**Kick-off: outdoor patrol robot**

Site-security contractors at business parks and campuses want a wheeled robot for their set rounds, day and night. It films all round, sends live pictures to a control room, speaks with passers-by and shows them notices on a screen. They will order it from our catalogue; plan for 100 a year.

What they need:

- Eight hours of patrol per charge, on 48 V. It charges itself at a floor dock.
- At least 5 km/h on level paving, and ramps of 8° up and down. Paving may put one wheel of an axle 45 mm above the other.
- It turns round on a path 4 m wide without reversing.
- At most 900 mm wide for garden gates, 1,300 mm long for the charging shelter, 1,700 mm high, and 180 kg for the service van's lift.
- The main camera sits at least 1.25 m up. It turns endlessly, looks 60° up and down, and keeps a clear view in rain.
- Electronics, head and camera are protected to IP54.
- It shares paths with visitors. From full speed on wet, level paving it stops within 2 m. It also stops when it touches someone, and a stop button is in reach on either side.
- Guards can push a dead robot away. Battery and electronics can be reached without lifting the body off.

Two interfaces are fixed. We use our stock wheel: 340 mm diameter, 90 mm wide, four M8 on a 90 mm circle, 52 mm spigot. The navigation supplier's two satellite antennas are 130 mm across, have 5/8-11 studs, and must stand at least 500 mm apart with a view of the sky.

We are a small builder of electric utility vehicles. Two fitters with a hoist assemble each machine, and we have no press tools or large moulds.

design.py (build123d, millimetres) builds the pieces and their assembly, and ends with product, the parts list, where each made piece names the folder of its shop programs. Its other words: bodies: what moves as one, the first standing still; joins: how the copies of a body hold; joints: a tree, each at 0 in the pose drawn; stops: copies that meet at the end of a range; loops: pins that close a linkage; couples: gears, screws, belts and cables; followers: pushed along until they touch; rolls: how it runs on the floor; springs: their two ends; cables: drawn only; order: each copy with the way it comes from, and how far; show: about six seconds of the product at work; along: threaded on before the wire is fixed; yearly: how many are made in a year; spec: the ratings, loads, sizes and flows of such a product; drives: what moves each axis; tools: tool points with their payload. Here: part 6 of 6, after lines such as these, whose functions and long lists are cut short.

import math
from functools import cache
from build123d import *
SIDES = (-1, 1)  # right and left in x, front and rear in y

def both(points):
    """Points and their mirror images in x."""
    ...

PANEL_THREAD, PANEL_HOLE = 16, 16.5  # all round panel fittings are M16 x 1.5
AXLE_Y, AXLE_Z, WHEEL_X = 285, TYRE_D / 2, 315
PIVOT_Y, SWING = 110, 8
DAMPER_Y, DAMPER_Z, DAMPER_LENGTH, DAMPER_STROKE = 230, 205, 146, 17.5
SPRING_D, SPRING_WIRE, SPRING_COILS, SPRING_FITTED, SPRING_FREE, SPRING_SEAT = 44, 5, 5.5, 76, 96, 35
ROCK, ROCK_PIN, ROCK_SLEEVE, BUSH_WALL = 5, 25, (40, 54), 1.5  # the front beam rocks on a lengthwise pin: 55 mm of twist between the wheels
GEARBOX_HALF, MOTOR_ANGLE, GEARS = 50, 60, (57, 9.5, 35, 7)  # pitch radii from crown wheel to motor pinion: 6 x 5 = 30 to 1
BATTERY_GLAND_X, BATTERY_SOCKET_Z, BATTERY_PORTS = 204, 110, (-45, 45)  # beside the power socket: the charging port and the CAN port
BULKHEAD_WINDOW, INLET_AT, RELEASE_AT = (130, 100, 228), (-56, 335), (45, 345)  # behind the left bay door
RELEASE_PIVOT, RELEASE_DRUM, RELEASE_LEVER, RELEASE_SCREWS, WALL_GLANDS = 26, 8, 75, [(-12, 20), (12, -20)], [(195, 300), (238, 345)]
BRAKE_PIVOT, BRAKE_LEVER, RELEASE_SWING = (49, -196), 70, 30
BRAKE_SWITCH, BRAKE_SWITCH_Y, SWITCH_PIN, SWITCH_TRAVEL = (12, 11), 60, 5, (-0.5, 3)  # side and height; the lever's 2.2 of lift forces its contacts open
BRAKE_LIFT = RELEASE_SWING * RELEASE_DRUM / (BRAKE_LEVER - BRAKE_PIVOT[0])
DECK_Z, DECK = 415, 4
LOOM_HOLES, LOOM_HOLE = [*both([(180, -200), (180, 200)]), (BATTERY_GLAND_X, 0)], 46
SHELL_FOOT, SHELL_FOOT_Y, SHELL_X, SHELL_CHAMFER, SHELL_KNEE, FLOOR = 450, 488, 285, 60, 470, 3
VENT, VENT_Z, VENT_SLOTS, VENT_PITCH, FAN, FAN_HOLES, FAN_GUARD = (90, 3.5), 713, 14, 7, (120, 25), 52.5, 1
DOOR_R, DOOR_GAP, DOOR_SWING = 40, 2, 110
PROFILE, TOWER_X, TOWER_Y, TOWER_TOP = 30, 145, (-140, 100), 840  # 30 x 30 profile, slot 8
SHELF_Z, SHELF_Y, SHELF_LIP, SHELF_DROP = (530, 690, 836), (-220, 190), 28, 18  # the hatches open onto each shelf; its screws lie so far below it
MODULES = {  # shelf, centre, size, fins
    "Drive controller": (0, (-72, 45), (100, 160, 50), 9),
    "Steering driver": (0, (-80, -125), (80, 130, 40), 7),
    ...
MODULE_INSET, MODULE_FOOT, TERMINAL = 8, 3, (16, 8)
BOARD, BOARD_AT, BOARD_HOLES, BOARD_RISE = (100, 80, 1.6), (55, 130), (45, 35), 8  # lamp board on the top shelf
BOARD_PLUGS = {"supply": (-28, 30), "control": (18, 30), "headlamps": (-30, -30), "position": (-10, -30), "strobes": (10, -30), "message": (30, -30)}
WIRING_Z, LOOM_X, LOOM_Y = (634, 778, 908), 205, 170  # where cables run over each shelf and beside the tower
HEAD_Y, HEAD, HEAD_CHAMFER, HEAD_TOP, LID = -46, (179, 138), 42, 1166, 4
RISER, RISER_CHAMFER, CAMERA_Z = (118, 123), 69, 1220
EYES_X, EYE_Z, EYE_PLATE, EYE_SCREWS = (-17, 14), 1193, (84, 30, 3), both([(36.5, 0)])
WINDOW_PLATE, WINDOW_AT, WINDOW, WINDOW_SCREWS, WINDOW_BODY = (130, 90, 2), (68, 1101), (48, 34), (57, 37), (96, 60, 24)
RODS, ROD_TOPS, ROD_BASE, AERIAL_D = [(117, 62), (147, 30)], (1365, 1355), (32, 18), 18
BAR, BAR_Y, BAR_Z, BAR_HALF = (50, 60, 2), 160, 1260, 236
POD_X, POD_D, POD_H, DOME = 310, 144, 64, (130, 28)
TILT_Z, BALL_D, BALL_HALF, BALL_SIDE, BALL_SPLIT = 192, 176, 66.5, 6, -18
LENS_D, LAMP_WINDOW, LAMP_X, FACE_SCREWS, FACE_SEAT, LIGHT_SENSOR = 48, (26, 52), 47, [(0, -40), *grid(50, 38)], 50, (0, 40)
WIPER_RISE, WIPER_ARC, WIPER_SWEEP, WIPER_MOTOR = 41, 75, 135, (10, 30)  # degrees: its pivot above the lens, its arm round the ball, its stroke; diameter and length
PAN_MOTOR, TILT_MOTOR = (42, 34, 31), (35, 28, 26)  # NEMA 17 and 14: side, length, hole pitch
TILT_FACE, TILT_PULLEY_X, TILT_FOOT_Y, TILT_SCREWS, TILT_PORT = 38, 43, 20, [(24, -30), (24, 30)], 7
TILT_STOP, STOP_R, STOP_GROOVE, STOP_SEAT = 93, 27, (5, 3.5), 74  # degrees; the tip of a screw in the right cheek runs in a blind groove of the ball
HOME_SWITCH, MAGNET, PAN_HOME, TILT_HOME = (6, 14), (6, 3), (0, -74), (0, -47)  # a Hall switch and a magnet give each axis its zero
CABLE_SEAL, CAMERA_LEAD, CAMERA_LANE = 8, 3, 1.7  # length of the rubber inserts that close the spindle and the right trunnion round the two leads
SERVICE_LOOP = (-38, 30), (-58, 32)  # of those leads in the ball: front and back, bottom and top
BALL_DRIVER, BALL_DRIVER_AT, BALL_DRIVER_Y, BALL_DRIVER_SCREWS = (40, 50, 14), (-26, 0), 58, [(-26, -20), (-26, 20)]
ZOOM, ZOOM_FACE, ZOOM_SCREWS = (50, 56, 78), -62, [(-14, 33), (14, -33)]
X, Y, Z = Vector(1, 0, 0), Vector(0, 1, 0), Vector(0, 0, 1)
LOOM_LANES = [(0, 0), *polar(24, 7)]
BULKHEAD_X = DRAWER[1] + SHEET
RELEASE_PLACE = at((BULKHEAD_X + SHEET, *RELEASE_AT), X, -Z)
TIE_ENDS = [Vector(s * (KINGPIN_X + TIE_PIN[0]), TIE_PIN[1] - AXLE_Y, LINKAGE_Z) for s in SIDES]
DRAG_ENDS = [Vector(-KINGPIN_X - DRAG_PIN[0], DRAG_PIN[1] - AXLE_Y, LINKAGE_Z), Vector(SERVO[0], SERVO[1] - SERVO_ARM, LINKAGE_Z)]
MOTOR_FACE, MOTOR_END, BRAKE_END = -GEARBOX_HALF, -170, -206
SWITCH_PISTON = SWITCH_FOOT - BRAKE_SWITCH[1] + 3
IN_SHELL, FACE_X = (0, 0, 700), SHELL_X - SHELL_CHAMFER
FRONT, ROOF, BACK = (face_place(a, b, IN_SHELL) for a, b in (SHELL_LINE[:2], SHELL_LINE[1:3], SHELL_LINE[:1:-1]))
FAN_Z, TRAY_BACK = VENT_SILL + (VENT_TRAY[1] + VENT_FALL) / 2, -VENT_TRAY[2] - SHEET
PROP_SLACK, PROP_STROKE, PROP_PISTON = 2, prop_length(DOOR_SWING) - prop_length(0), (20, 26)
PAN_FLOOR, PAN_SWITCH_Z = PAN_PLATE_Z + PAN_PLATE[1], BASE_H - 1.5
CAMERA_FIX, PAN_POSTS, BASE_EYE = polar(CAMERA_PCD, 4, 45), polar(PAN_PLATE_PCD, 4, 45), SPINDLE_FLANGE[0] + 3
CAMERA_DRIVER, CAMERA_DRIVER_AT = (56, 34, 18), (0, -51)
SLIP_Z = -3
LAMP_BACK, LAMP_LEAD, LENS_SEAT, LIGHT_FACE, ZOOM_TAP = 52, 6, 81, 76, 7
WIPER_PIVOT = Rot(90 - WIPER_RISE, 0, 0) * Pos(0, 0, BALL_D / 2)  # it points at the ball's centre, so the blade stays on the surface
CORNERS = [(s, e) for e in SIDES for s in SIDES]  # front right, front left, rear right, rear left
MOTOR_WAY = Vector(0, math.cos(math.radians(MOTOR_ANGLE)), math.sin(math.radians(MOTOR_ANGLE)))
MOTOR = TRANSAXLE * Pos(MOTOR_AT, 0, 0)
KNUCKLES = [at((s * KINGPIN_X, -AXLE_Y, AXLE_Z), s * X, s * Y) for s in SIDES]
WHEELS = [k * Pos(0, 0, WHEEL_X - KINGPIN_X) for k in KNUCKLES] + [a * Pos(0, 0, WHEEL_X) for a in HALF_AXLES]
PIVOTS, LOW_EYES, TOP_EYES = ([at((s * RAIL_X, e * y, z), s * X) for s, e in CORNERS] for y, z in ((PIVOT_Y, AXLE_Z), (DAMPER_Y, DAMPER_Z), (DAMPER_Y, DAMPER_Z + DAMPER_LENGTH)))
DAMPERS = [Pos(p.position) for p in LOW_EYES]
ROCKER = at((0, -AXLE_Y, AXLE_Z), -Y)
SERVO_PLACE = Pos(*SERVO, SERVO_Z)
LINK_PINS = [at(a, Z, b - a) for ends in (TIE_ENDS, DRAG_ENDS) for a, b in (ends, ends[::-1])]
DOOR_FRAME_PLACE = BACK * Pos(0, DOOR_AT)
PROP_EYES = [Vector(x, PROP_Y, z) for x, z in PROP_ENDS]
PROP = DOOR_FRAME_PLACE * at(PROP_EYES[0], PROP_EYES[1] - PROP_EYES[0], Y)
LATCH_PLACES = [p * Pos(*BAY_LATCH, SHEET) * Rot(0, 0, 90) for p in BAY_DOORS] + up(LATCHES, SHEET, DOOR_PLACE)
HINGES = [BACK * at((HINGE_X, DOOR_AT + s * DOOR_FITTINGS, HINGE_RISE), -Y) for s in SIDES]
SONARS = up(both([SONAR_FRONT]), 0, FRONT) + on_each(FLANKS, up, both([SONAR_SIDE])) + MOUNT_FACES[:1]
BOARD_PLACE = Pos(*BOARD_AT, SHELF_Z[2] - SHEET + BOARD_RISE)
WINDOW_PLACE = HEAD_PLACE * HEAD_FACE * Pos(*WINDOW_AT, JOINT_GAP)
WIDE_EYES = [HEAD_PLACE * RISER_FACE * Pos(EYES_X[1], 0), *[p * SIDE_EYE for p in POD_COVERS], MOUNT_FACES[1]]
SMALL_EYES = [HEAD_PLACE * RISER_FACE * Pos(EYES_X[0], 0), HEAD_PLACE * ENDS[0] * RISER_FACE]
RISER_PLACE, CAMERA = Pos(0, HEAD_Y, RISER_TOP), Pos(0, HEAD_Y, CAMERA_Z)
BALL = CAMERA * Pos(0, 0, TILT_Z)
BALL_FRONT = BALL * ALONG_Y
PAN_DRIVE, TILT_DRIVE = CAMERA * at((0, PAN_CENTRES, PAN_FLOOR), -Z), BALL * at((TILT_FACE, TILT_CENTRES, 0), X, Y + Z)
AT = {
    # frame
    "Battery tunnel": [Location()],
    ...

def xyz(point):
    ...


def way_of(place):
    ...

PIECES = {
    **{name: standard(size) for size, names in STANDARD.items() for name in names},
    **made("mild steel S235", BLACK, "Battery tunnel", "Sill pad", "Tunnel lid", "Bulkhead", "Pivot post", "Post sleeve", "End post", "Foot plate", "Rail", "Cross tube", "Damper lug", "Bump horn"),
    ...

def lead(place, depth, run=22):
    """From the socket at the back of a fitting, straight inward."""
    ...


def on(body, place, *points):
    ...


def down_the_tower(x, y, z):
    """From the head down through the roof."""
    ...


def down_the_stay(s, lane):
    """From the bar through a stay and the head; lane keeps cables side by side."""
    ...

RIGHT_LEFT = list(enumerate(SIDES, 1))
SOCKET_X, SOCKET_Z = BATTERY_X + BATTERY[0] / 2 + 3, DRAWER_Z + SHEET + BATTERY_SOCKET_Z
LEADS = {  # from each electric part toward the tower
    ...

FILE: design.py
    **{f"Fan {n}": [(s * (SHELL_X + TRAY_BACK - 12), 0, FAN_Z + FAN[0] / 2 + z) for z in (0, 25)] for n, s in RIGHT_LEFT},
    "Face sensor": lead(WINDOW_PLACE, WINDOW_BODY[2])[:1] + down_the_tower(WINDOW_AT[0], -100, WINDOW_AT[1]),
    **{f"Head camera {n}": lead(place, 20)[:1] + down_the_tower(place.position.X, y, EYE_Z) for n, (place, y) in enumerate(zip([WIDE_EYES[0], *SMALL_EYES], (-105, -105, 20)), 1)},
    **{f"Aerial {n}": [(x, y, HEAD_TOP - LID - 12), (x, y, 1105), *down_the_tower(0.6 * x, y - 60, 1105)] for n, (x, y) in enumerate(both(RODS), 1)},
    **{f"Satellite antenna {n}": [(s * POD_X, BAR_Y, BAR_Z + POD_H / 2 - 18), (s * POD_X, BAR_Y, BAR_Z - 4), *down_the_stay(s, 0)] for n, s in RIGHT_LEFT},
    **{f"Pod camera {n}": [*lead(WIDE_EYES[n], 20, 14), (s * 280, BAR_Y + 2, BAR_Z + 3), *down_the_stay(s, 5)] for n, s in RIGHT_LEFT},
    "Message bar": [*lead(AT["Message bar"][0], 6), *down_the_stay(1, -5)],
    "Slip ring": [(0, HEAD_Y, CAMERA_Z + SLIP_Z), (0, HEAD_Y, WIRING_Z[2])],
    "Camera driver": [*on("frame", CAMERA, (0, -60, 50), (0, -60, 61.5), (62, -14, 61.5)), (62, HEAD_Y - 14, WIRING_Z[2])],
    "Camera commands": [*on("frame", CAMERA, (0, -55, 50), (0, -55, 61.5), (58, -10, 61.5)), (58, HEAD_Y - 10, WIRING_Z[2])],
    **{f"Board {name}": on("frame", BOARD_PLACE, (*p, BOARD[2] + 6), (*p, WIRING_Z[2] - BOARD_PLACE.position.Z)) for name, p in BOARD_PLUGS.items()},
}
WIRING = [  # diameter, from, to
    *[(10, a, b) for a, b in (("Main fuse", "Battery"), ("Main fuse", "Isolator"), ("Isolator", "Contactor"), ("Isolator", "Branch fuses"), ("Contactor", "Branch fuses"), ("Contactor", "Drive controller"), ("Drive controller", "Drive motor"))],
    *[(7, a, b) for a, b in (("Branch fuses", "Steering driver"), ("Steering driver", "Servo power"), ("Branch fuses", "Converter 24 V"), ("Branch fuses", "Converter 12 V"), ("Branch fuses", "Charge relay"))],
    *[(4, "Charge relay", f"Contact {n}") for n in (1, 2)], (3, "Chassis controller", "Charge relay"),
    (5, "Drive controller", "Brake"), (5, "Drive controller", "Drive encoder"), (5, "Steering driver", "Servo encoder"),
    *[(5, "Converter 24 V", load) for load in ("Computer", "Safety relay", "Chassis controller")], *[(3, "Converter 24 V", load) for load in ("Fan 1", "Fan 2", "Camera driver")],
    *[(5, "Converter 12 V", load) for load in ("Ethernet switch", "Router", "Satellite receiver", "Video recorder", "Amplifier", "Board supply", "Screen power")],
    *[(4, "Safety relay", f"{what} {n}") for what in ("Stop button", "Reset button", "Safety edge") for n in (1, 2)], (4, "Safety relay", "Contactor"), (4, "Safety relay", "Drive controller"),
    (4, "Safety relay", "Brake switch"), *[(3, unit, "Safety relay") for unit in ("Drive controller", "Steering driver", "Chassis controller", "Computer")], (4, "Chassis controller", "Battery data"), (3, "Computer", "Camera commands"),
    *[(4, "Chassis controller", node) for node in ("Computer", "Drive controller", "Steering driver", "Inertial unit", "Radar")], *[(3, "Chassis controller", f"Sonar {n}") for n in range(1, 8)],
    *[(5, "Ethernet switch", node) for node in ("Computer", "Router", "Video recorder", "Lidar", "Face sensor", "Slip ring")], *[(4, "Computer", f"Scanner {n}") for n in (1, 2)],
    *[(5, "Computer", node) for node in ("Screen picture", "Satellite receiver", "Amplifier", "Board control")],
    *[(3, "Video recorder", eye) for eye in ("Head camera 1", "Head camera 2", "Head camera 3", "Pod camera 1", "Pod camera 2", "Rear camera")],
    *[(4, "Satellite receiver", f"Satellite antenna {n}") for n in (1, 2)], *[(4, "Router", f"Aerial {n}") for n in range(1, 5)],
    *[(4, "Amplifier", what) for what in ("Speaker", "Microphone", "Call button 1", "Call button 2")],
    *[(4, "Board headlamps", f"Headlamp {n}") for n in (1, 2)], *[(3, "Board position", lamp) for lamp in ("Tail lamp", "Marker 1", "Marker 2", "Marker 3", "Marker 4")],
    *[(3, "Board strobes", f"Strobe {n}") for n in (1, 2)], (4, "Board message", "Message bar"),
]


def corners_of(points):
    return [(p[0], Vector(p[1])) if isinstance(p, tuple) and isinstance(p[0], str) else ("frame", Vector(p)) for p in points]


def cable(d, points):
    """A cable round its corners at 3.5 diameters' radius. Corners too close together for that become one."""
    corners, radius = corners_of(points), 3.5 * d
    while True:
        legs = [b - a for (_, a), (_, b) in zip(corners, corners[1:])]
        cuts = [0, *[radius * math.tan(math.radians(min(a.get_angle(b), 170) / 2)) if min(a.length, b.length) > 1 else radius for a, b in zip(legs, legs[1:])], 0]
        tight = [k for k in range(1, len(legs) - 1) if legs[k].length < cuts[k] + cuts[k + 1]]
        if not tight or len(corners) < 5:
            break
        k = min(tight, key=lambda n: legs[n].length)
        corners[k:k + 2] = [corners[k] if k == 1 else corners[k + 1] if k == len(legs) - 2 else (corners[k][0], (corners[k][1] + corners[k + 1][1]) / 2)]
    through = []
    for k, leg in enumerate(legs):
        way, fits = leg.normalized(), min(1, leg.length / (cuts[k] + cuts[k + 1] + 0.01))
        ends = [(corners[k][0], corners[k][1] + way * cuts[k] * fits), (corners[k + 1][0], corners[k + 1][1] - way * cuts[k + 1] * fits)]
        through += [[body, xyz(point), xyz(way)] for body, point in (ends if (ends[1][1] - ends[0][1]).length > 2 else ends[k == len(legs) - 1:][:1])]
    return {"d": d, "finish": "orange rubber" if d >= 7 else "black rubber", "through": through}


def cable_end(row, name):
    """The corners from a part's socket to where its cable joins the loom; a unit's cables are spread along its sockets."""
    if name not in MODULES:
        return corners_of(LEADS[name])
    level, (x, y), (_, length, height), _ = MODULES[name]
    rows = [k for k, wire in enumerate(WIRING) if name in wire]
    n = rows.index(row)
    x, y = x + (4 if n % 2 else -4) * (len(rows) > 6), y + (length - 20) * (n / max(len(rows) - 1, 1) - 0.5)
    return corners_of([(x, y, SHELF_Z[level] + height + TERMINAL[1]), (x, y, WIRING_Z[level])])


def looms():
    """Between levels a cable takes the nearest of four looms beside the tower, and below the deck that loom's grommet."""
    cables, taken = [], []
    for row, (d, source, load) in enumerate(WIRING):
        first, last = cable_end(row, source), cable_end(row, load)
        a, b = first[-1][1], last[-1][1]
        shelved = [any(abs(p.Z - z) < 1 for z in WIRING_Z) for p in (a, b)]
        for end, lies_over_shelf in zip((first, last), shelved):
            end[-1] = (end[-1][0], end[-1][1] + Z * 6 * (row % 4) * lies_over_shelf)
        a, b, way = first[-1][1], last[-1][1], []
        if not (all(shelved) and abs(a.Z - b.Z) < 1):
            toward = a + b if shelved[1] else b
            s, e, low = math.copysign(1, toward.X), math.copysign(1, toward.Y), b.Z < DECK_Z
            n = taken.count((s, e, low))
            taken.append((s, e, low))
            u, v = LOOM_LANES[n % 8] if low else (6 * (n % 4), 6 * (n // 4))
            x, y = (s * LOOM_HOLES[3][0] + u, e * LOOM_HOLES[3][1] + v) if low else (s * (LOOM_X + u), e * (LOOM_Y + v))
            across = [(x, a.Y, a.Z), (x, y, TOWER_TOP)] if low and a.Z > TOWER_TOP else [(a.X, y, a.Z), (x, y, a.Z)]  # clear of the rear door's ribs
            way = [*across, (x, y, b.Z), *[(b.X, y, b.Z)] * shelved[1]]
        cables.append(cable(d, [*first, *way, *last[::-1]]))
    return cables


def up_the_fork(lane):
    """From the slip ring, with a drip loop outside the rain collar, through the right cheek and its trunnion."""
    return on("camera fork", CAMERA * Pos(0, lane), (0, 0, SLIP_Z + 40), (0, 0, 86), (-38, 0, 86), (-65, 0, 67), (-65, 0, 110), (-80, 0, 120), (-85, 0, TILT_Z))


def service_loop(lane, x, *points):
    """From the trunnion's seal one free turn beside the zoom block, which winds and unwinds as the ball tilts."""
    (front, back), (low, top) = SERVICE_LOOP
    return on("camera ball", BALL, *[(x, y, z) for y, z in ((lane, 0), (lane, top), (front, top), (front, low), (back, low))], *points)


def from_ball_driver(x, z, *points):
    return on("camera ball", BALL, (x, BALL_DRIVER_Y - BALL_DRIVER[2], z), (x, 30, z), *points)


CAMERA_CABLES = [
    cable(3, on("frame", CAMERA, (4, -49, 50), (4, -49, 61.5), (34, -15, 56), (34, 45, 52), (21, 45, 52))),  # driver to pan motor
    cable(2, on("frame", CAMERA, (*PAN_HOME, PAN_SWITCH_Z - HOME_SWITCH[1]), (*PAN_HOME, 38), (15, PAN_HOME[1] - 4, 38), (20, CAMERA_DRIVER_AT[1] - CAMERA_DRIVER[1] / 2, 38))),  # its home switch
    cable(3, on("frame", CAMERA, (-4, -51, 50), (-4, -51, 61.5), (-60, -12, 61.5), (-60, -12, -24), (-2.5, 0, -24), (-2.5, 0, SLIP_Z))),  # 24 V and RS-485 to the slip ring
    cable(CAMERA_LEAD, up_the_fork(CAMERA_LANE) + service_loop(CAMERA_LANE, -32, (-32, 30, 0), (-32, BALL_DRIVER_Y - BALL_DRIVER[2], 0))),  # and on to the ball driver
    cable(CAMERA_LEAD, up_the_fork(-CAMERA_LANE) + service_loop(-CAMERA_LANE, -28, (-5, 30, -8), (-5, ZOOM_FACE + ZOOM[2], -8))),  # Ethernet to the zoom block
    cable(2, from_ball_driver(-14, 2, (-14, ZOOM_FACE + ZOOM[2], 2))),  # its 12 V
    cable(3, on("camera ball", BALL, (BALL_DRIVER_AT[0] + BALL_DRIVER[0] / 2, 50, 0), (TILT_FACE - TILT_MOTOR[1], 50, 0))),  # tilt motor
    cable(2, from_ball_driver(-40, -12, (-40, *TILT_HOME), (HOME_SWITCH[1] - BALL_HALF, *TILT_HOME))),  # its home switch
    cable(2, from_ball_driver(-40, 12, (-40, -20, 12), (-LAMP_X, -36, 0), (-LAMP_X, -LAMP_BACK, 0))),  # night lamps
    cable(2, from_ball_driver(-12, 12, (-12, 30, 40), (-12, 5, 40), (34, 5, 40), (34, -26, 24), (LAMP_X, -36, 0), (LAMP_X, -LAMP_BACK, 0))),
    cable(2, from_ball_driver(-20, 12, (-20, 30, 46)) + on("camera ball", BALL * WIPER_PIVOT, *[(x, 0, 4 - WIPER_MOTOR[1]) for x in (-20, -WIPER_MOTOR[0] / 2)])),  # wiper
    cable(2, from_ball_driver(-27, 12, (-27, 30, 40), (-27, -59, 40), (0, -59, 40), (0, 8 - LIGHT_FACE, 40))),  # light sensor
]
BAY_CABLES = [
    cable(5, [(BULKHEAD_X - 14, INLET_AT[0], INLET_AT[1] - PANEL_THREAD / 2), (BULKHEAD_X - 14, BATTERY_PORTS[0], SOCKET_Z), (SOCKET_X, BATTERY_PORTS[0], SOCKET_Z)]),  # charging inlet to battery
    cable(5, on("release lever", RELEASE_PLACE, (0, 0, RELEASE_PIVOT - RELEASE_DRUM)) + [(WALL_GLANDS[1][0], y, WALL_GLANDS[1][1]) for y in (150, 250)]
          + on("rear arm", MOTOR, (0, BRAKE_LEVER, 150), (0, BRAKE_LEVER, MOTOR_END + 20)) + on("brake lever", MOTOR, (0, BRAKE_LEVER, BRAKE_PIVOT[1] + 2))),  # Bowden cable
]
CABLES = looms() + CAMERA_CABLES + BAY_CABLES


# ---------------------------------------------------------------- what moves, what holds, and in which order it goes together
def some(name, *numbers):
    """The copies of a piece with these numbers, or all of them."""
    return [f"{name}-{k}" for k in numbers or range(1, len(AT[name]) + 1)]


def every(*names):
    return [copy for name in names for copy in some(name)]


def share(k, count, *names):
    """Of each piece, the copies that belong to the k-th of count like groups."""
    return [copy for name in names for n, copy in enumerate(some(name)) if n * count // len(AT[name]) == k]


def place_of(copy):
    name, number = copy.rsplit("-", 1)
    return AT[name][int(number) - 1]


HANDS, PLACES = ("right", "left"), ("front right", "front left", "rear right", "rear left")
LINK_PIN = ("Rod end ball", "Link bolt", "Link spacer", "Link nut")
CAMS = every("Latch cam", "Door cam")
WHEEL = ("Rim", "Tyre", "Wheel washer", "Wheel bolt", "Hub cap")


def arm_bolts(end):
    return share(end, 2, "Pivot sleeve") + share(end, 4, "Eye bush") + [c for k in (end, end + 2) for c in share(k, 6, "Suspension bolt", "Suspension nut")]


BODIES = {
    "frame": every("Battery tunnel"),
    "front arm": every("Front link", "Arm tube", "Rocker pin", "Rocker washer", "Rocker nut", "Pad shim", "Thrust pad", "Thrust pad screw") + arm_bolts(0),
    "rear arm": every("Rear link", "Axle tube", "Axle flange", "Flange screw", "Gear case", "Drive motor", "Drive stator", "Brake", "Brake switch", "Drive encoder", "Axle bearing outer", "Circlip", "Shaft seal") + arm_bolts(1),
    **{f"{where} damper": share(k, 4, "Damper body", "Spring collar", "Coil spring") for k, where in enumerate(PLACES)},
    **{f"{where} damper rod": share(k, 4, "Damper rod") for k, where in enumerate(PLACES)},
    "front beam": every("Front beam", "Rocker sleeve", "Rocker bush", "Fork plate", "Servo bracket", "Lock stop", "Kingpin", "Keeper screw", "Kingpin washer", "Kingpin nut", "Kingpin shim", "Thrust washer", "Servo gearbox", "Servo motor", "Servo screw"),
    **{f"{hand} knuckle": share(k, 2, "Knuckle", "Kingpin bush", "Thrust cage", "Arm washer", "Arm screw", "Hub bearing inner", "Bearing spacer") + share(k, 4, "Axle nut", *LINK_PIN) + (every("Steering arm") if k else every("Drag arm") + share(2, 4, *LINK_PIN)) for k, hand in enumerate(HANDS)},
    "servo arm": every("Servo output", "Servo hub", "Servo arm", "Servo washer", "Servo end screw") + share(3, 4, *LINK_PIN),
    "servo rotor": every("Servo rotor"),
    "tie rod": every("Tie rod") + share(0, 2, "Rod end", "Rod lock nut"),
    "drag link": every("Drag link") + share(1, 2, "Rod end", "Rod lock nut"),
    **{f"front {hand} wheel": share(k, 2, "Front hub", "Hub bearing outer") + share(k, 4, *WHEEL) for k, hand in enumerate(HANDS)},
    **{f"rear {hand} wheel": share(k, 2, "Half shaft", "Shaft key", "Axle bearing inner", "Rear hub", "Axle washer") + share(k + 2, 4, "Axle nut", *WHEEL) + every("Side gear" if k else "Differential") for k, hand in enumerate(HANDS)},
    "countershaft": every("Countershaft"),
    "drive rotor": every("Drive rotor"),
    "release lever": every("Release lever"),
    "brake lever": every("Brake lever"),
    "brake switch pin": every("Brake switch pin"),
    "camera fork": every("Pan spindle", "Pan pulley", "Pan bearing inner", "Slip rotor", "Camera fork", "Fork screw", "Home magnet", "Cheek cover", "Cheek screw", "Trunnion", "Floating trunnion", "Trunnion screw", "Tilt bearing inner", "Tilt pulley",
                         "Tilt spacer", "Tilt stop", "Spindle seal", "Trunnion seal") + some("Set screw", 1, 2),
    "pan rotor": ["Pan rotor-1", "Motor pulley-1", "Set screw-3"],
    "camera ball": every("Ball shell", "Ball face", "Face screw", "Zoom block", "Zoom screw", "Lens window", "Night lamp", "Wiper motor", "Tilt bearing outer", "Tilt bracket", "Bracket screw", "Tilt motor", "Tilt belt",
                         "Port plug", "Vent plug", "Ball driver", "Ball driver screw", "Light sensor") + some("Stepper screw", 5, 6) + some("Home switch", 2),
    "wiper": every("Wiper arm", "Wiper blade"),
    "tilt rotor": ["Tilt rotor-1", "Motor pulley-2", "Set screw-4"],
    "rear door": every("Rear door", "Cross rib", "Long rib", "Hinge leaf", "Handle", "Handle screw") + share(1, 2, "Latch", "Latch nut", "Stay screw", "Stay nut"),
    "door stay": every("Door stay"),
    "door stay rod": every("Door stay rod"),
    **{f"{where} latch": share(k, 4, "Latch spindle", "Cam screw") + [CAMS[k]] for k, where in enumerate(("right bay", "left bay", "lower", "upper"))},
}


def hinge(name, on, moves, point, axis, limits=None, **more):
    return {"name": name, "type": "hinge", "on": on, "moves": moves, "at": xyz(point), "axis": xyz(axis), **({"range": list(limits)} if limits else {}), **more}


STEERING, TILT = (-57, 37), (-TILT_STOP, TILT_STOP)  # the servo turns the inner wheel 32 degrees to the right and 33 to the left; the driver keeps the tilt within 90
JOINTS = [
    *[hinge(f"{end} swing", "frame", f"{end} arm", (0, e * PIVOT_Y, AXLE_Z), e * X, (-SWING, SWING)) for e, end in zip(SIDES, ("front", "rear"))],
    *[hinge(f"{where} damper eye", f"{where.split()[0]} arm", f"{where} damper", eye, X) for where, eye in zip(PLACES, LOW_EYES)],
    *[{"name": f"{where} damper stroke", "type": "slide", "on": f"{where} damper", "moves": f"{where} damper rod", "at": xyz(eye), "axis": xyz(Z), "range": [-DAMPER_STROKE, DAMPER_STROKE]} for where, eye in zip(PLACES, LOW_EYES)],
    hinge("rock", "front arm", "front beam", ROCKER, Y, (-ROCK, ROCK), holds_by="load"),
    hinge("steering", "front beam", "servo arm", SERVO_PLACE, Z, STEERING),
    hinge("servo rotor", "front beam", "servo rotor", SERVO_PLACE, Z),
    hinge("drag link", "servo arm", "drag link", DRAG_ENDS[1], Z),
    *[hinge(f"{hand} kingpin", "front beam", f"{hand} knuckle", knuckle, Z) for hand, knuckle in zip(HANDS, KNUCKLES)],

    hinge("tie rod", "right knuckle", "tie rod", TIE_ENDS[0], Z),
    *[hinge(f"{where} wheel", on, f"{where} wheel", wheel, X) for where, on, wheel in zip(PLACES, ("right knuckle", "left knuckle", "rear arm", "rear arm"), WHEELS)],
    hinge("countershaft", "rear arm", "countershaft", place_of("Countershaft-1"), X),
    hinge("drive rotor", "rear arm", "drive rotor", MOTOR, X),
    hinge("brake release", "frame", "release lever", RELEASE_PLACE * Pos(0, 0, RELEASE_PIVOT), Z, (0, RELEASE_SWING), holds_by=["Release lever-1", "Release base-1"]),
    hinge("brake lever", "rear arm", "brake lever", MOTOR * Pos(0, *BRAKE_PIVOT), MOTOR_WAY, (0, BRAKE_LIFT)),
    {"name": "brake switch", "type": "slide", "on": "rear arm", "moves": "brake switch pin", "at": xyz(MOTOR * Pos(0, BRAKE_SWITCH_Y, SWITCH_PISTON)), "axis": xyz(X), "range": list(SWITCH_TRAVEL)},
    hinge("pan", "frame", "camera fork", CAMERA, Z),
    hinge("pan rotor", "frame", "pan rotor", PAN_DRIVE, Z),
    hinge("tilt", "camera fork", "camera ball", BALL, X, TILT),
    hinge("tilt rotor", "camera ball", "tilt rotor", TILT_DRIVE, X),
    hinge("wiper", "camera ball", "wiper", BALL * WIPER_PIVOT, way_of(WIPER_PIVOT), (0, WIPER_SWEEP)),  # it runs only while the camera looks less than 55 degrees down, where the arm clears the fork
    *[hinge(f"{where} latch", "rear door", f"{where} latch", latch, way_of(latch), (0, 90), holds_by=[f"Latch spindle-{k}", f"Latch-{k}"]) for where, latch, k in zip(("lower", "upper"), LATCH_PLACES[2:], (3, 4))],
    *[hinge(f"{hand} bay latch", "frame", f"{hand} bay latch", latch, way_of(latch), (-90, 0), holds_by=[f"Latch spindle-{k}", f"Latch-{k}"]) for hand, latch, k in zip(HANDS, LATCH_PLACES, (1, 2))],
    hinge("rear door", "frame", "rear door", HINGES[0], way_of(HINGES[0]), (0, DOOR_SWING), after={"lower latch": 90, "upper latch": 90}, holds_by=["Door stay rod-1", "Door stay-1"]),
    hinge("door stay eye", "frame", "door stay", PROP, way_of(HINGES[0])),
    {"name": "door stay stroke", "type": "slide", "on": "door stay", "moves": "door stay rod", "at": xyz(PROP), "axis": way_of(PROP), "range": [-PROP_SLACK, PROP_STROKE]},
]
LOOPS = [
    *[{"between": ["frame", f"{where} damper rod"], "at": xyz(eye), "axis": xyz(X)} for where, eye in zip(PLACES, TOP_EYES)],
    {"between": ["drag link", "right knuckle"], "at": xyz(DRAG_ENDS[0]), "axis": xyz(Z)},
    {"between": ["tie rod", "left knuckle"], "at": xyz(TIE_ENDS[1]), "axis": xyz(Z)},
    {"between": ["rear door", "door stay rod"], "at": xyz(DOOR_FRAME_PLACE * Pos(PROP_EYES[1])), "axis": way_of(HINGES[0])},
]
COUPLES = [
    {"follows": "servo rotor", "drive": "steering", "ratio": 50, "between": ["Servo rotor-1", "Servo output-1"], "unit": True},
    {"follows": "rear left wheel", "drive": "rear right wheel", "ratio": 1, "between": ["Side gear-1", "Differential-1"], "unit": True},  # a differential: both wheels turn alike only on the straight
    {"follows": "countershaft", "drive": "rear right wheel", "ratio": -GEARS[0] / GEARS[1], "between": ["Countershaft-1", "Differential-1"], "unit": True},
    {"follows": "drive rotor", "drive": "countershaft", "ratio": -GEARS[2] / GEARS[3], "between": ["Drive rotor-1", "Countershaft-1"], "unit": True},
    {"follows": "brake lever", "drive": "brake release", "ratio": BRAKE_LIFT / RELEASE_SWING, "cable": True},
    {"follows": "pan rotor", "drive": "pan", "between": ["Motor pulley-1", "Pan pulley-1"], "belt": "Pan belt-1"},
    {"follows": "tilt rotor", "drive": "tilt", "between": ["Motor pulley-2", "Tilt pulley-1"], "belt": "Tilt belt-1"},
]
DRIVES = [
    {"joint": "rear right wheel", "by": ["Drive stator-1", "Drive rotor-1"], "rated": 68, "peak": 160, "speed": 600, "brake": True},  # 2.55 N m x 30 x 0.9, 6.4 km/h; both rear wheels share it
    {"joint": "steering", "by": ["Servo motor-1", "Servo rotor-1"], "rated": 21, "peak": 64, "speed": 60},  # 0.48 N m x 50 x 0.9
    {"joint": "pan", "by": ["Pan motor-1", "Pan rotor-1"], "rated": 0.8, "peak": 1, "speed": 60},
    {"joint": "tilt", "by": ["Tilt motor-1", "Tilt rotor-1"], "rated": 0.4, "peak": 0.5, "speed": 40},
    {"joint": "wiper", "by": ["Wiper motor-1", "Wiper arm-1"], "rated": 0.02, "peak": 0.06, "speed": 180},
]


def join(how, first, second):
    """Each of the first copies to its share of the second."""
    first, second = (some(c) if isinstance(c, str) else c for c in (first, second))
    return [[a, second[k * len(second) // len(first)], how] for k, a in enumerate(first)]


def weld(*pairs):
    return [j for first, second in pairs for j in join("weld", first, second)]


def press(*pairs):
    return [j for first, second in pairs for j in join("press", first, second)]


def glue(*pairs):
    return [j for first, second in pairs for j in join("glue", first, second)]


def shelf_fixings(level, name):
    """The screws or nuts of the units on one shelf."""
    return [copy for n, copy in enumerate(some(name)) if list(MODULES.values())[n // 4][0] == level]


SHELVES = ("Power shelf", "Computer shelf", "Radio shelf")
RAILS, SIDE_COVERS, END_COVERS = some("Rail"), every("Right side", "Left side"), every("Nose", "Tail")
SHELL_SKINS = every("Shell front", "Shell roof", "Shell back")
# Screws that have no lock nut or wedge washer get a thread locker, which also seals them
# Lamps and M16 fittings bring their own face seals. The pods' spigots, the sensor mounts, the trunnions' flanges, the cheek covers and the ball's seam are bedded in non-setting sealant
# The night lamps are bonded with a heat-conducting adhesive, and the zoom block lies on its ring in thermal paste: 14 W warm the ball by 15 K
JOINS = [
    *weld(("Tunnel lid", "Battery tunnel"), (every("Sill pad", "Bulkhead", "Plunger nut"), "Battery tunnel"), ("Bulkhead", "Tunnel lid"), (RAILS, "Tunnel lid"), ("Pivot post", every("Tunnel lid", "Battery tunnel")), ("Pivot post", RAILS * 2), ("Post sleeve", "Pivot post"), ("End post", RAILS * 2), ("Foot plate", "End post"),
          ("Cross tube", RAILS[:1]), ("Cross tube", RAILS[1:]), ("Damper lug", RAILS * 2), ("Bump horn", RAILS)),
    *weld(("Front link", "Arm tube"), ("Rocker pin", "Arm tube"), ("Rocker sleeve", "Front beam"), ("Fork plate", "Front beam"), ("Servo bracket", "Front beam"), ("Lock stop", "Front beam"), ("Servo arm", "Servo hub"), ("Axle flange", "Axle tube"), ("Rear link", "Axle tube")),
    *weld(("Tail gusset", "Tail"), ("Flare band", SIDE_COVERS), ("Flare face", "Flare band"), ("Door hook", "Bay door")),
    *weld(("Plinth", "Shell floor"), (["Plinth-1"], ["Plinth-2"]), ("Shell spacer", "Shell floor"), (SHELL_SKINS[::2], "Shell floor"), (SHELL_SKINS[::2], "Shell roof"), *[("Shell flank", [skin]) for skin in SHELL_SKINS + some("Shell floor")], ("Hinge post", "Shell back"), ("Hinge leaf", "Rear door")),
    *weld((every("Head front", "Head back", "Riser front", "Riser back"), "Head lid"), ("Head front", "Head back"), (every("Riser front", "Riser back"), "Riser lid"), ("Riser front", "Riser back"),
          (every("Right stay", "Left stay"), "Head back"), (every("Right stay", "Left stay"), "Stay knee"), ("Stay knee", "Stay upright"), ("Stay upright", "Antenna bar")),
    *weld(("Door recess", "Shell back"), ("Door ledge", "Door recess"), ("Stay bracket", "Door ledge"), (every("Cross rib", "Long rib"), "Rear door"), *[("Long rib", [rib]) for rib in some("Cross rib")],
          ("Lidar box", "Shell front"), ("Lidar box", "Shell floor"), (every("Collar front", "Collar back"), "Shell roof"), ("Collar front", "Collar back"), ("Vent baffle", "Vent tray"), ("Vent tray", "Hatch")),
    *press((some("Collar nut", 1, 2), "Collar front"), (some("Collar nut", 3, 4), "Collar back"), ("Speaker stud", "Head front"), ("Port plug", "Ball shell"),
           ("Spindle seal", "Pan spindle"), ("Trunnion seal", "Floating trunnion"), ("Vent plug", "Ball shell"),
           ("Shelf nut", every(*SHELVES)), *[(shelf_fixings(level, "Unit nut"), name) for level, name in enumerate(SHELVES)]),
    *press(("Pivot bush", "Post sleeve"), ("Rocker bush", "Rocker sleeve"), ("Kingpin bush", "Knuckle"), ("Hub bearing outer", "Front hub"), ("Axle bearing inner", "Half shaft"), ("Shaft seal", "Axle tube"),
           ("Pan bearing outer", "Pan housing"), (some("Pan bearing inner", 2), "Pan spindle")),
    *join("snap", "Hub cap", every("Front hub", "Rear hub")),
    *join("snap", "Safety edge", "Edge rail"),
    *press(("Sill nut", "Battery tunnel"), ("Battery stud", "Battery drawer"), ("Drawer nut", "Battery drawer"), ("Release nut", "Bulkhead"), ("Contact grommet", "Rear carrier"), ("Drain valve", "Deck"), (some("Cover nut")[:6], END_COVERS), (some("Cover nut")[6:], SIDE_COVERS), ("Foot nut", END_COVERS), ("Nose nut", "Nose"), ("Plate nut", "Nose"),
           ("Board standoff", "Radio shelf"), ("Hatch nut", "Shell flank"), ("Fan stud", "Vent tray"), ("Sensor nut", "Head front"), ("Camera nut", "Riser lid")),
    *join("crimp", "Rivet nut", "Rail"),
    *glue(("Bay seal", SIDE_COVERS), ("Door gasket", "Door ledge"), ("Plinth gasket", "Deck"), ("Head gasket", "Shell roof"), ("Hatch gasket", "Shell flank"), ("Screen gasket", "Shell front"), ("Face gasket", "Head front"), ("Camera gasket", "Riser lid"),
          ("Aerial base", "Head lid"), ("Thrust cage", "Knuckle"), ("Message bar", "Antenna bar"), ("Tail strip", some("Edge rail", 2)),
          ("Lens window", "Ball face"), ("Night lamp", "Ball face"), ("Wiper motor", "Ball face"), ("Tilt bearing outer", "Ball shell"), ("Slip rotor", "Pan spindle"),
          ("Light sensor", "Ball face"), ("Home magnet", "Camera fork"), ("Home switch", every("Camera base", "Ball shell"))),
]


def listed(what):
    return [c for item in what for c in ([item] if isinstance(item, str) and (item[0] == "@" or item[-1].isdigit()) else some(item) if isinstance(item, str) else item)]


def put(way, travel, *what):
    """One step for each piece, group or list of copies, all from one side."""
    return [{"put": listed([item]), "from": xyz(way), "travel": travel} for item in what]


def fit(travel, *what):
    """The same, each copy along its own z axis; a negative travel is from its other end."""
    steps = []
    for item in what:
        ways = {}
        for copy in listed([item]):
            ways.setdefault(tuple(way_of(place_of(copy))), []).append(copy)
        steps += [{"put": batch, "from": [math.copysign(1, travel) * v + 0 for v in way], "travel": abs(travel)} for way, batch in ways.items()]
    return steps


def reach(travel, through, out, *what):
    """Each copy leaves along its z axis, goes to a point in front of an opening, and out through this."""
    steps = []
    for copy in listed(what):
        place = place_of(copy)
        first = Plane(place).z_dir * travel
        steps.append({"put": [copy], "path": [xyz(first), xyz(Vector(through) - place.position - first), xyz(out)]})
    return steps


def from_below(travel, *what):
    """Into the shell through the opening in its floor."""
    return reach(travel, IN_SHELL, -Z * 450, *what)


def group(name, first, *steps):
    return [{"group": name, "steps": [{"put": listed([first])}, *sum(steps, [])]}]


def sideways(travel, *names):
    """From the right and from the left, half of the copies each."""
    return [step for name in names for k, s in enumerate(SIDES) for step in put(s * X, travel, share(k, 2, name))]


def endways(travel, *names):
    return [step for name in names for k, e in enumerate(SIDES) for step in put(e * Y, travel, share(k, 2, name))]


def damper(k):
    return group(f"damper {k + 1}", share(k, 4, "Damper body", "Damper rod"), put(-Z, 130, share(k, 4, "Coil spring"), share(k, 4, "Spring collar")), fit(30, share(k, 8, "Eye bush") + share(k + 4, 8, "Eye bush")))


def bearing(name, k):
    return [f"{name} bearing inner-{k}", f"{name} bearing outer-{k}"]


def knuckle(k):
    s, arm = SIDES[k], ("Drag arm", "Steering arm")[k]
    return [
        *group(f"front hub {k + 1}", f"Front hub-{k + 1}", put(-s * X, 40, bearing("Hub", 2 * k + 1)), put(s * X, 50, f"Bearing spacer-{k + 1}", bearing("Hub", 2 * k + 2))),
        *group(f"knuckle {k + 1}", f"Knuckle-{k + 1}", fit(30, share(k, 2, "Kingpin bush")), put(-Z, 30, arm), fit(60, share(k, 2, "Arm washer"), share(k, 2, "Arm screw")), put(-Z, 30, share(2 * k, 4, "Thrust cage", "Thrust washer")), put(Z, 30, share(2 * k + 1, 4, "Thrust cage", "Thrust washer"))),
        *put(s * X, 100, f"@knuckle {k + 1}"), *put(-Y, 40, share(k, 2, "Kingpin shim")), *fit(110, f"Kingpin-{k + 1}"), *fit(30, f"Keeper screw-{k + 1}", f"Kingpin washer-{k + 1}", f"Kingpin nut-{k + 1}"), *put(s * X, 70, f"@front hub {k + 1}", f"Axle nut-{k + 1}"),
    ]


def link(k, name):
    ends = [(n, Plane(LINK_PINS[n - 1]).x_dir * -1) for n in (2 * k + 1, 2 * k + 2)]
    return group(name.lower(), name, *[put(way, 40, f"Rod lock nut-{n}", [f"Rod end-{n}", f"Rod end ball-{n}"]) for n, way in ends])


def half_axle(k):
    out, n = SIDES[k] * X, k + 1
    return [
        *group(f"axle tube {n}", f"Axle tube-{n}", put(-out, 30, f"Axle flange-{n}"), put(out, 250, *(share(k, 2, "Rear link") if k else share(k, 2, "Rear link")[::-1]))),
        *group(f"half shaft {n}", f"Half shaft-{n}", put(out, 100, bearing("Axle", n)), fit(20, f"Shaft key-{2 * n - 1}")),
        *put(out, 30, f"@axle tube {n}"), *fit(30, share(k, 2, "Flange screw")), *put(out, 300, f"@half shaft {n}"), *put(out, 100, f"Circlip-{n}", f"Shaft seal-{n}"), *fit(30, f"Shaft key-{2 * n}"),
        *put(out, 90, f"Rear hub-{n}", f"Axle washer-{n}", f"Axle nut-{n + 2}"),
    ]


def latch(k):
    return [*put(way_of(LATCH_PLACES[k]), 30, share(k, 4, "Latch", "Latch spindle")), *fit(30, share(k, 4, "Latch nut")), *fit(-30, CAMS[k]), *fit(20, share(k, 4, "Cam screw"))]


def side_cover(k):
    out, n = SIDES[k] * X, k + 1
    return group(f"side {n}", SIDE_COVERS[k], put(out, 50, share(k, 2, "Flare band"), share(k, 2, "Flare face")), fit(10, some("Cover nut")[6 + 4 * k:10 + 4 * k]),
                 put(out, 40, f"Bay seal-{n}", f"Reset button-{n}"), fit(40, f"Button nut-{n}"),
                 group(f"bay door {n}", f"Bay door-{n}", put(-out, 20, f"Door hook-{n}")), [{"put": [f"@bay door {n}"], "path": [[0, 0, 8], xyz(out * 40)]}], latch(k))


def bumper(k):
    return group(f"bumper {k + 1}", ("Front carrier", "Rear carrier")[k], put(SIDES[k] * Y, 60, f"Edge rail-{k + 1}"), fit(25, share(k, 2, "Edge screw")), put(SIDES[k] * Y, 60, f"Safety edge-{k + 1}"),
                 fit(30, "Contact grommet", "Charging block", "Block screw", "Charging contact", "Contact screw") if k else [])


def shelf_group(level, name):
    units = [unit for unit in MODULES if MODULES[unit][0] == level]
    return group(name.lower(), name, fit(10, share(level, 3, "Shelf nut"), shelf_fixings(level, "Unit nut")), put(Z, 30, every(*units)), fit(70, shelf_fixings(level, "Unit screw")),
                 fit(20, "Board standoff", "Lamp board", "Board screw") if level == 2 else [])


def hatch(k):
    n = k + 1
    return [*group(f"rain trap {n}", f"Vent tray-{n}", fit(-45, share(k, 2, "Fan stud")), fit(30, f"Vent baffle-{n}")),
            *group(f"hatch {n}", f"Hatch-{n}", put(-SIDES[k] * X, 30, f"@rain trap {n}"), fit(45, ("Fan", "Exhaust fan")[k], f"Fan guard-{n}", share(k, 2, "Fan nut")))]


def pod(k):
    n = k + 1
    return [*group(f"pod cover {n}", f"Pod cover-{n}", fit(30, f"Wide camera-{n + 1}"), fit(30, f"Eye nut-{n}")),
            *group(f"pod {n}", f"Antenna pod-{n}", fit(30, f"Satellite antenna-{n}", f"Antenna nut-{n}"))]


INWARD = -Plane(BACK).z_dir
ORDER = [
    # the frame is welded, coated and fitted out; each later weldment too is coated once its own pieces and clinch nuts are in
    {"put": some("Battery tunnel")}, *fit(20, "Sill nut"), *put(-Z, 20, "Sill pad"), *put(Z, 20, "Plunger nut"), *group("bulkhead", "Bulkhead", fit(10, "Release nut")), *put(-Y, 190, "@bulkhead"), *put(Z, 30, "Tunnel lid"),
    *endways(30, "Pivot post"), *fit(40, "Post sleeve"), *put(Z, 40, "Rail", "Cross tube"), *put(-Z, 40, "End post", "Foot plate", "Damper lug"), *sideways(30, "Bump horn"),
    *fit(30, "Rivet nut", "Battery gland"), *[{"put": [nut], "path": [xyz(Vector(way_of(place_of(nut))) * 20), xyz(X * out)]} for nut, out in zip(some("Gland nut"), (-570, -570, 130))],
    *put(-X, 570, "Drawer guide"), *fit(20, "Guide screw"),
    *put(X, 130, "Charging inlet", every("Release base", "Release lever")), *fit(30, "Inlet nut", "Release screw"), *[step for k, (s, _) in enumerate(CORNERS) for step in put(s * X, 40, share(k, 4, "Pivot bush", "Pivot sleeve"))],
    # the axles, each with its dampers, come up from below
    *[step for k in range(4) for step in damper(k)],
    *group("front arm", "Arm tube", put(-X, 100, "Front link-2", "Front link-1"), put(X, 100, "Front link-3", "Front link-4"), fit(60, "Rocker pin"), fit(40, "Pad shim", "Thrust pad", "Thrust pad screw"), put(Z, 80, "@damper 1", "@damper 2"), fit(70, some("Suspension bolt", 5, 6)), fit(20, some("Suspension nut", 5, 6))),
    *group("servo arm", "Servo hub", put(-Z, 20, "Servo arm")), *link(0, "Tie rod"), *link(1, "Drag link"),
    *group("front beam", "Front beam", fit(60, "Rocker sleeve"), fit(30, "Fork plate"), put(-Y, 30, "Servo bracket"), put(Y, 30, "Lock stop"), fit(30, "Rocker bush"), knuckle(0), knuckle(1),
           put(Z, 60, every("Servo gearbox", "Servo output", "Servo motor", "Servo rotor")), fit(25, "Servo screw"), put(-Z, 40, "@servo arm", "Servo washer", "Servo end screw")),
    *group("front axle", "@front arm", put(-Y, 90, "@front beam", "Rocker washer", "Rocker nut"), put(-Z, 30, "Link spacer", "@tie rod", "@drag link"), fit(60, "Link bolt"), fit(20, "Link nut")),
    *group("rear axle", every("Gear case", "Differential", "Side gear", "Countershaft", "Drive motor", "Drive stator", "Drive rotor", "Brake", "Brake lever", "Brake switch", "Brake switch pin", "Drive encoder"), half_axle(0), half_axle(1),
           put(-Y + Z, 60, "@damper 3", "@damper 4"), fit(70, some("Suspension bolt", 7, 8)), fit(16, some("Suspension nut", 7, 8))),
    *put(-Z, 300, "@front axle", "@rear axle"), *fit(70, some("Suspension bolt", 1, 2, 3, 4, 9, 10, 11, 12)), *fit(20, some("Suspension nut", 9, 10, 11, 12)),
    *[{"put": [nut], "path": [xyz(-s * X * 20), xyz(-Z * 120)]} for nut, (s, _) in zip(some("Suspension nut"), CORNERS)],
    *[step for k, (s, _) in enumerate(CORNERS) for step in put(s * X, 120, share(k, 4, "Rim", "Tyre"))], *fit(60, "Wheel washer", "Wheel bolt", "Hub cap"),
    # battery, deck and tower
    *group("battery", "Battery drawer", fit(-25, "Battery stud"), fit(10, "Drawer nut"), put(Z, 60, "Battery"), fit(20, "Battery nut")), *put(-X, 570, "@battery"), *fit(130, "Drawer screw"), *put(-Z, 30, every("Plunger", "Plunger pin")),
    *[step for level, name in enumerate(SHELVES) for step in shelf_group(level, name)],
    *group("deck", "Deck", fit(20, "Grommet", "Drain valve", "Inertial unit", "Inertial screw", "Tower post"), fit(30, "Tower screw")), *put(Z, 40, "@deck"), *fit(30, "Deck screw"),
    *[step for level, (z, name) in enumerate(zip(SHELF_Z, SHELVES)) for step in put(Z, TOWER_TOP - z + 60, f"@{name.lower()}") + fit(50, share(level, 3, "Shelf washer"), share(level, 3, "Shelf screw"))],
    # lower covers and bumpers
    *side_cover(0), *side_cover(1), *put(-X, 120, "@side 1"), *put(X, 120, "@side 2"), *fit(20, "Sill screw"),
    *group("nose", "Nose", fit(10, some("Cover nut", 1, 2, 3), some("Foot nut", 1, 2), "Nose nut", "Plate nut"), put(-Y, 60, share(0, 2, "Headlamp", "Headlamp lens"), share(1, 2, "Headlamp", "Headlamp lens")),
           fit(25, "Radar", "Radar screw", "Radar cover", "Nose screw", "Licence plate", "Plate screw")),
    *group("tail", "Tail", fit(10, "Tail gusset", some("Cover nut", 4, 5, 6), some("Foot nut", 3, 4)), fit(20, "Tail lamp", "Tail lamp screw")),
    *put(-Y, 120, "@nose"), *put(Y, 120, "@tail"), *fit(20, "Cover screw"), *bumper(0), *bumper(1), *put(-Z, 30, "@bumper 1", "@bumper 2"), *fit(30, "Bumper screw", "Foot screw"), *put(Y + Z, 20, "Tail strip"),
    # the shell is welded, painted, fitted out and lowered over the tower
    # its door's gasket is stuck on after painting, with the door held open
    *group("lidar pod", "Lidar pod", put(Z, 90, "Lidar"), fit(20, "Lidar screw", "Lidar plug")),
    *[step for n, sensor in enumerate((["Sonar-7", "Sonar face-7"], "Wide camera-4"), 1) for step in group(f"mount {n}", f"Sensor mount-{n}", fit(40, f"Mount nut-{n}"), put(Y, 30, sensor))],
    *group("back", "Shell back", put(INWARD, 30, "Door recess", "Door ledge", "Stay bracket")), *group("door", "Rear door", put(INWARD, 30, "Cross rib", "Long rib")),
    *group("roof", "Shell roof", put(Z, 30, "Collar front", "Collar back")),
    *group("shell", "Shell floor", put(-Z, 40, *some("Plinth"), "Shell spacer"), put(Z, 30, "Lidar box"), put(-Y, 60, "Shell front"), put(Y, 60, "@back"), put(Z, 30, "@roof"), sideways(30, "Shell flank"),
           put(-INWARD, 40, "@door", share(0, 2, "Hinge post", "Hinge leaf"), share(1, 2, "Hinge post", "Hinge leaf")), fit(20, "Hatch nut", "Lidar grommet"), fit(10, "Collar nut"),
           [{**put(-INWARD, 30, "Door gasket")[0], "aside": dict.fromkeys(every("Rear door", "Cross rib", "Long rib", "Hinge leaf"), xyz(-INWARD * 80))}], fit(30, "Shell pin"),
           [{"put": every("Door stay", "Door stay rod"), "path": [xyz(INWARD * 50), [0, -250, 0], xyz(-Z * 300)]}],
           [{"put": [copy], "path": [xyz(Vector(way_of(place_of(copy))) * 24), xyz(INWARD * 50), [0, -250, 0], xyz(-Z * 300)]} for copy in every("Stay screw", "Stay nut")],
           put(Z, 40, "Head gasket"), fit(20, "Screen gasket", "Handle"), from_below(20, "Handle screw"), fit(-20, "Scanner"), from_below(15, "Scanner screw"),
           put(way_of(FRONT), 60, every("Screen", "Screen seal", "Screen glass")), [{"put": some("Screen clamp"), "path": [xyz(Vector(way_of(FRONT)) * -50), [0, 300, 0], xyz(-Z * 550)]}], from_below(20, "Screen screw"),
           *[put(way_of(place), 30, share(k, len(SONARS), "Sonar", "Sonar face")) for k, place in enumerate(SONARS[:-1])], fit(30, "Call button", "Microphone"),
           *[put(s * X, 40, share(k, 2, "Stop body", "Stop head")) for k, s in enumerate(SIDES)], from_below(30, "Shell fitting nut"),
           put(Y, 30, "@mount 1", "@mount 2"), from_below(16, "Mount screw"),
           *[put(s * X, 20, share(k, 2, "Strobe", "Strobe lens")) for k, s in enumerate(SIDES)], fit(20, "Marker lamp"), put(-Y, 120, "@lidar pod"), from_below(16, "Lamp screw"), from_below(100, "Pod screw"),
           latch(2), latch(3)),
    *put(Z, 480, "Plinth gasket"), *put(Z, 520, "@shell"), *fit(400, "Shell screw"), *hatch(0), *hatch(1), *fit(20, "Hatch gasket", "Hatch spacer"), *put(-X, 100, "@hatch 1"), *put(X, 100, "@hatch 2"), *fit(20, "Hatch screw"),
    # head
    *pod(0), *pod(1),
    *group("head", "Head lid", put(-Y, 30, "Head front"), put(Y, 30, "Head back"), put(Z, 30, "Riser front", "Riser back", "Riser lid"), put(Y, 30, "Right stay", "Left stay"), fit(30, "Stay knee", "Stay upright"), put(Z, 30, "Antenna bar"),
           fit(10, "Sensor nut", "Camera nut", "Face gasket", "Sensor spacer"), put(-Y, 40, every("Face sensor", "Face window", "Face lens")), fit(20, "Sensor screw"), fit(-20, "Speaker stud"), fit(30, "Speaker", "Speaker nut", "Eye plate", "Eye screw", "Wide camera-1", "Small camera"), fit(24, some("Eye nut", 3, 4, 5)),
           fit(20, "Message bar"), put(-X, 50, "@pod 1"), put(X, 50, "@pod 2"), fit(25, "Pad screw"),
           put(-Z, 60, "@pod cover 1", "@pod cover 2"), fit(20, "Pod cover screw"), fit(45, "Aerial base", "Cellular aerial", "Wireless aerial"), fit(20, "Aerial nut")),
    *put(Z, 80, "@head"), *fit(25, "Head screw"),
    *group("pan housing", "Pan housing", put(-Z, 20, bearing("Pan", 1)), put(Z, 20, bearing("Pan", 2)), put(Z, 80, "Pan spindle")),
    *group("slip ring", "Slip strap", put(Z, 20, every("Slip ring", "Slip rotor")), fit(15, some("Slip screw", 5, 6))),
    *group("pan drive", "Pan plate", fit(10, "Pan grommet"), put(Z, 40, "@pan housing", every("Pan motor", "Pan rotor"), "Camera driver"), fit(15, "Housing screw", some("Stepper screw", 1, 2, 3, 4), "Driver screw"),
           put(-Z, 30, "Pan pulley", "Motor pulley-1"), fit(12, some("Set screw", 1, 3)), [{"put": some("Pan belt"), "in_place": "wound"}], put(-Z, 20, "Slip post"), fit(12, some("Slip screw", 1, 2)), put(-Z, 50, "@slip ring"), fit(12, some("Slip screw", 3, 4))),
    *group("tilt drive", "Tilt bracket", put(-X, 40, every("Tilt motor", "Tilt rotor")), fit(12, some("Stepper screw", 5, 6)), put(X, 30, "Motor pulley-2"), fit(12, "Set screw-4")),
    *group("ball", "Ball shell", put(-X, 20, bearing("Tilt", 1)), put(X, 20, bearing("Tilt", 2)), put(-X, 30, "Home switch-2"), put(-Y, 120, "@tilt drive", "Ball driver"), fit(20, "Bracket screw", "Ball driver screw")),
    *group("ball face", "Ball face", put(Y, 60, "Zoom block"), fit(14, "Zoom screw"), put(-Y, 45, "Lens window", "Night lamp", "Light sensor")),
    *group("fork", "Camera fork", fit(20, "Home magnet")), *group("floating trunnion", "Floating trunnion", fit(15, "Trunnion seal")),
    *group("camera", "Camera base", put(-Z, 80, "Home switch-1", "@pan drive"), fit(20, "Pan plate screw", "Spindle seal"), put(Z, 20, "@fork"), fit(40, "Fork screw"), put(Z, 140, "@ball"),
           [{"put": some("Tilt spacer"), "path": [xyz(-X * 5), xyz(-Y * 80)]}], put(-Y, 80, "Tilt pulley"),
           fit(45, "Trunnion"), put(-X, 45, "@floating trunnion"), fit(15, "Trunnion screw", "Set screw-2"), fit(30, "Tilt stop"), [{"put": some("Tilt belt"), "in_place": "wound"}], fit(20, "Port plug", "Vent plug"),
           put(-Y, 80, "@ball face"), fit(80, "Face screw"), put(way_of(WIPER_PIVOT), 45, every("Wiper motor", "Wiper arm", "Wiper blade")), fit(15, "Cheek cover", "Cheek screw")),
    *put(Z, 30, "Camera gasket", "Camera spacer", "@camera"), *[{"put": [copy], "path": [xyz(Z * 70), [0, y, 0]]} for copy, (_, y) in zip(some("Camera screw"), CAMERA_FIX)],
]

product = {
    "name": "Wheeled outdoor patrol robot",
    "yearly": 100,
    "pieces": PIECES,
    "bodies": BODIES,
    "joins": JOINS,
    "joints": JOINTS,
    "loops": LOOPS,
    "couples": COUPLES,
    "followers": [{"joint": "brake switch", "between": ["Brake switch pin-1", "Brake lever-1"], "toward": -1}],
    "drives": DRIVES,
    "stops": [{"joint": "rock", "at": s * ROCK, "between": ["Front beam-1", link]} for s, link in zip(SIDES, ("Front link-4", "Front link-1"))]
    + [{"joint": "front swing", "at": SWING, "between": ["Fork plate-2", "Bump horn-1"]}, {"joint": "rear door", "at": DOOR_SWING, "between": ["Door stay rod-1", "Door stay-1"]}]
    + [{"joint": "tilt", "at": end, "between": ["Tilt stop-1", "Ball shell-1"]} for end in TILT],
    "springs": [{"copy": f"Coil spring-{k + 1}", "from": [f"{where} damper", xyz(DAMPERS[k] * Pos(0, 0, SPRING_SEAT))], "to": [f"{where} damper rod", xyz(DAMPERS[k] * Pos(0, 0, SPRING_SEAT + SPRING_FITTED))]} for k, where in enumerate(PLACES)],
    "rolls": {"along": [0, -1, 0], "wheels": [[f"{where} wheel", f"Tyre-{k + 1}"] for k, where in enumerate(PLACES)]},
    "tools": [{"on": "Ball face-1", "at": xyz(BALL_FRONT * Pos(0, 0, LENS_SEAT)), "payload_kg": 0}],
    # 48 V, 40 A steady and 85 A for seconds: battery (100 A protection board), 60 A time-lag fuse, isolator; 2 x 6 mm2 silicone, d 10. The isolator feeds the contactor and, through branch fuses of 10 A, both converters (d 7).
    #   Behind the contactor: drive controller (25 A, 60 A peak) and, through a fuse of 15 A, steering driver (5 A, 15 A peak).
    #   Charging, 10 A: two contacts (one core each, d 4), charge relay, fuse of 15 A, isolator. The chassis controller closes the relay only in the dock, so the contacts are dead on patrol;
    #   the diode across the relay lets the dock wake a flat battery. The inlet behind the left bay door goes straight to the battery's fused charging port, d 5.
    # 24 V, 10 A from its converter: computer 2.5 A, safety relay, contactor coil, chassis controller, camera 2.5 A, intake fan (right) and exhaust fan (left).
    # 12 V, 15 A from its converter: switch, router, receiver, recorder, amplifier, screen, lamp board 4 A. Sensors and cameras draw from the unit that reads them.
    # Drive motor: drive controller, three phases of 4 mm2, d 10. Brake: that controller's 24 V output, d 5; without power, the lever behind the left bay door lifts it by a Bowden cable. Drive encoder: the controller's encoder input, d 5.
    # Steering motor: steering driver, d 7; its absolute encoder, d 5. Pan stepper and encoder, d 3, and pan home switch, d 2: camera driver, which the computer commands over RS-485, d 3.
    # Slip ring, 10 of 12 ways: 24 V on 2 x 2 and RS-485 on 2 to the ball driver, d 3; Ethernet on 4 from the switch to the zoom block, d 3.
    #   Ball driver: tilt stepper and encoder, d 3; tilt home switch, wiper with its encoder, night lamps, light sensor and the zoom block's 12 V, d 2 each.
    # Stop buttons, safety edges, reset buttons and the brake switch, d 4: safety relay. It opens the contactor and takes the controller's enable, so that the brake falls in; with the brake lifted by hand it gives no enable.
    #   It also takes copies of the drive and steering encoders' signals, and a watchdog line each from computer and chassis controller, d 3. Either drops its line when its sensors find something in the stop field.
    #   The computer watches lidar and scanners, the chassis controller sonars and the radar, which looks ahead 208 above the ground. None of these is safety-rated. The side sonars cover the two wedges that the plinth hides from the scanners.
    #   Stops are reckoned on wet paving (grip 0.4, less an eighth for the lighter inner wheel in a turn), on the rear tyres alone, after 0.3 s. The inertial unit gives the slope.
    #     Falling 2 degrees at most: 1.67 m/s, 1.08 m/s2, 1.79 m in a field of 2.2 m. Falling 5 degrees at most: 1 m/s, 0.56 m/s2, 1.19 m in a field of 1.5 m. Steeper ramps are taken nose uphill, both ways.
    #     In a turn the relay allows 0.5 m/s2 sideways, which is 0.75 m/s at full lock.
    #     In reverse, and nearer to anything than 0.3 m as in the dock, it allows 0.1 m/s. The edge alone then stops the robot: 4 to switch, 15 in 0.15 s and 7 of braking down 5 degrees are 26 of its 27.
    # Seven sonars: chassis controller, d 3. Radar, inertial unit, both drivers, the computer and the battery's protection board: its CAN bus, d 4.
    # Lidar and face sensor: switch, d 5. Two scanners: the computer's serial ports, d 4. Six small cameras: recorder, d 3. Satellite antennas: receiver; aerials: router; coaxial, d 4.
    # Speaker, microphone, call buttons: amplifier, d 4. Headlamps, tail and marker lamps, strobes, message bar: the lamp board's four outputs, which the computer switches.
    "cables": CABLES,
    "order": ORDER,
    "show": [
        {"move": {"roll": 500, "pan": 50, "tilt": -15}, "seconds": 1.3},
        {"move": {"steering": 35, "pan": -60, "tilt": 20}, "seconds": 1.3},
        {"move": {"steering": -48, "pan": 150, "tilt": -60}, "seconds": 1.5},
        {"move": {"steering": 0, "roll": 900, "pan": 0, "tilt": 0}, "seconds": 1.3},
        {"move": {"wiper": WIPER_SWEEP}, "seconds": 0.8},
    ],
    "spec": {
        "grams": 150000,
        "size": [788, 1138, 1500],
        "volts": 48,
        "watts": 285,  # the mean draw on night patrol: electronics 165, traction 50, brake, contactor and steppers 30, lamps 40
        # The chassis is open below, and its units are sealed by themselves.
        "ip": 54,  # for the shelves, the head and the camera
        "run_hours": 8,
        "mates": [["Front hub-1", "PCD 90"], ["Rear hub-1", "PCD 90"], ["Pan plate-1", "NEMA 17"]],
    },
}
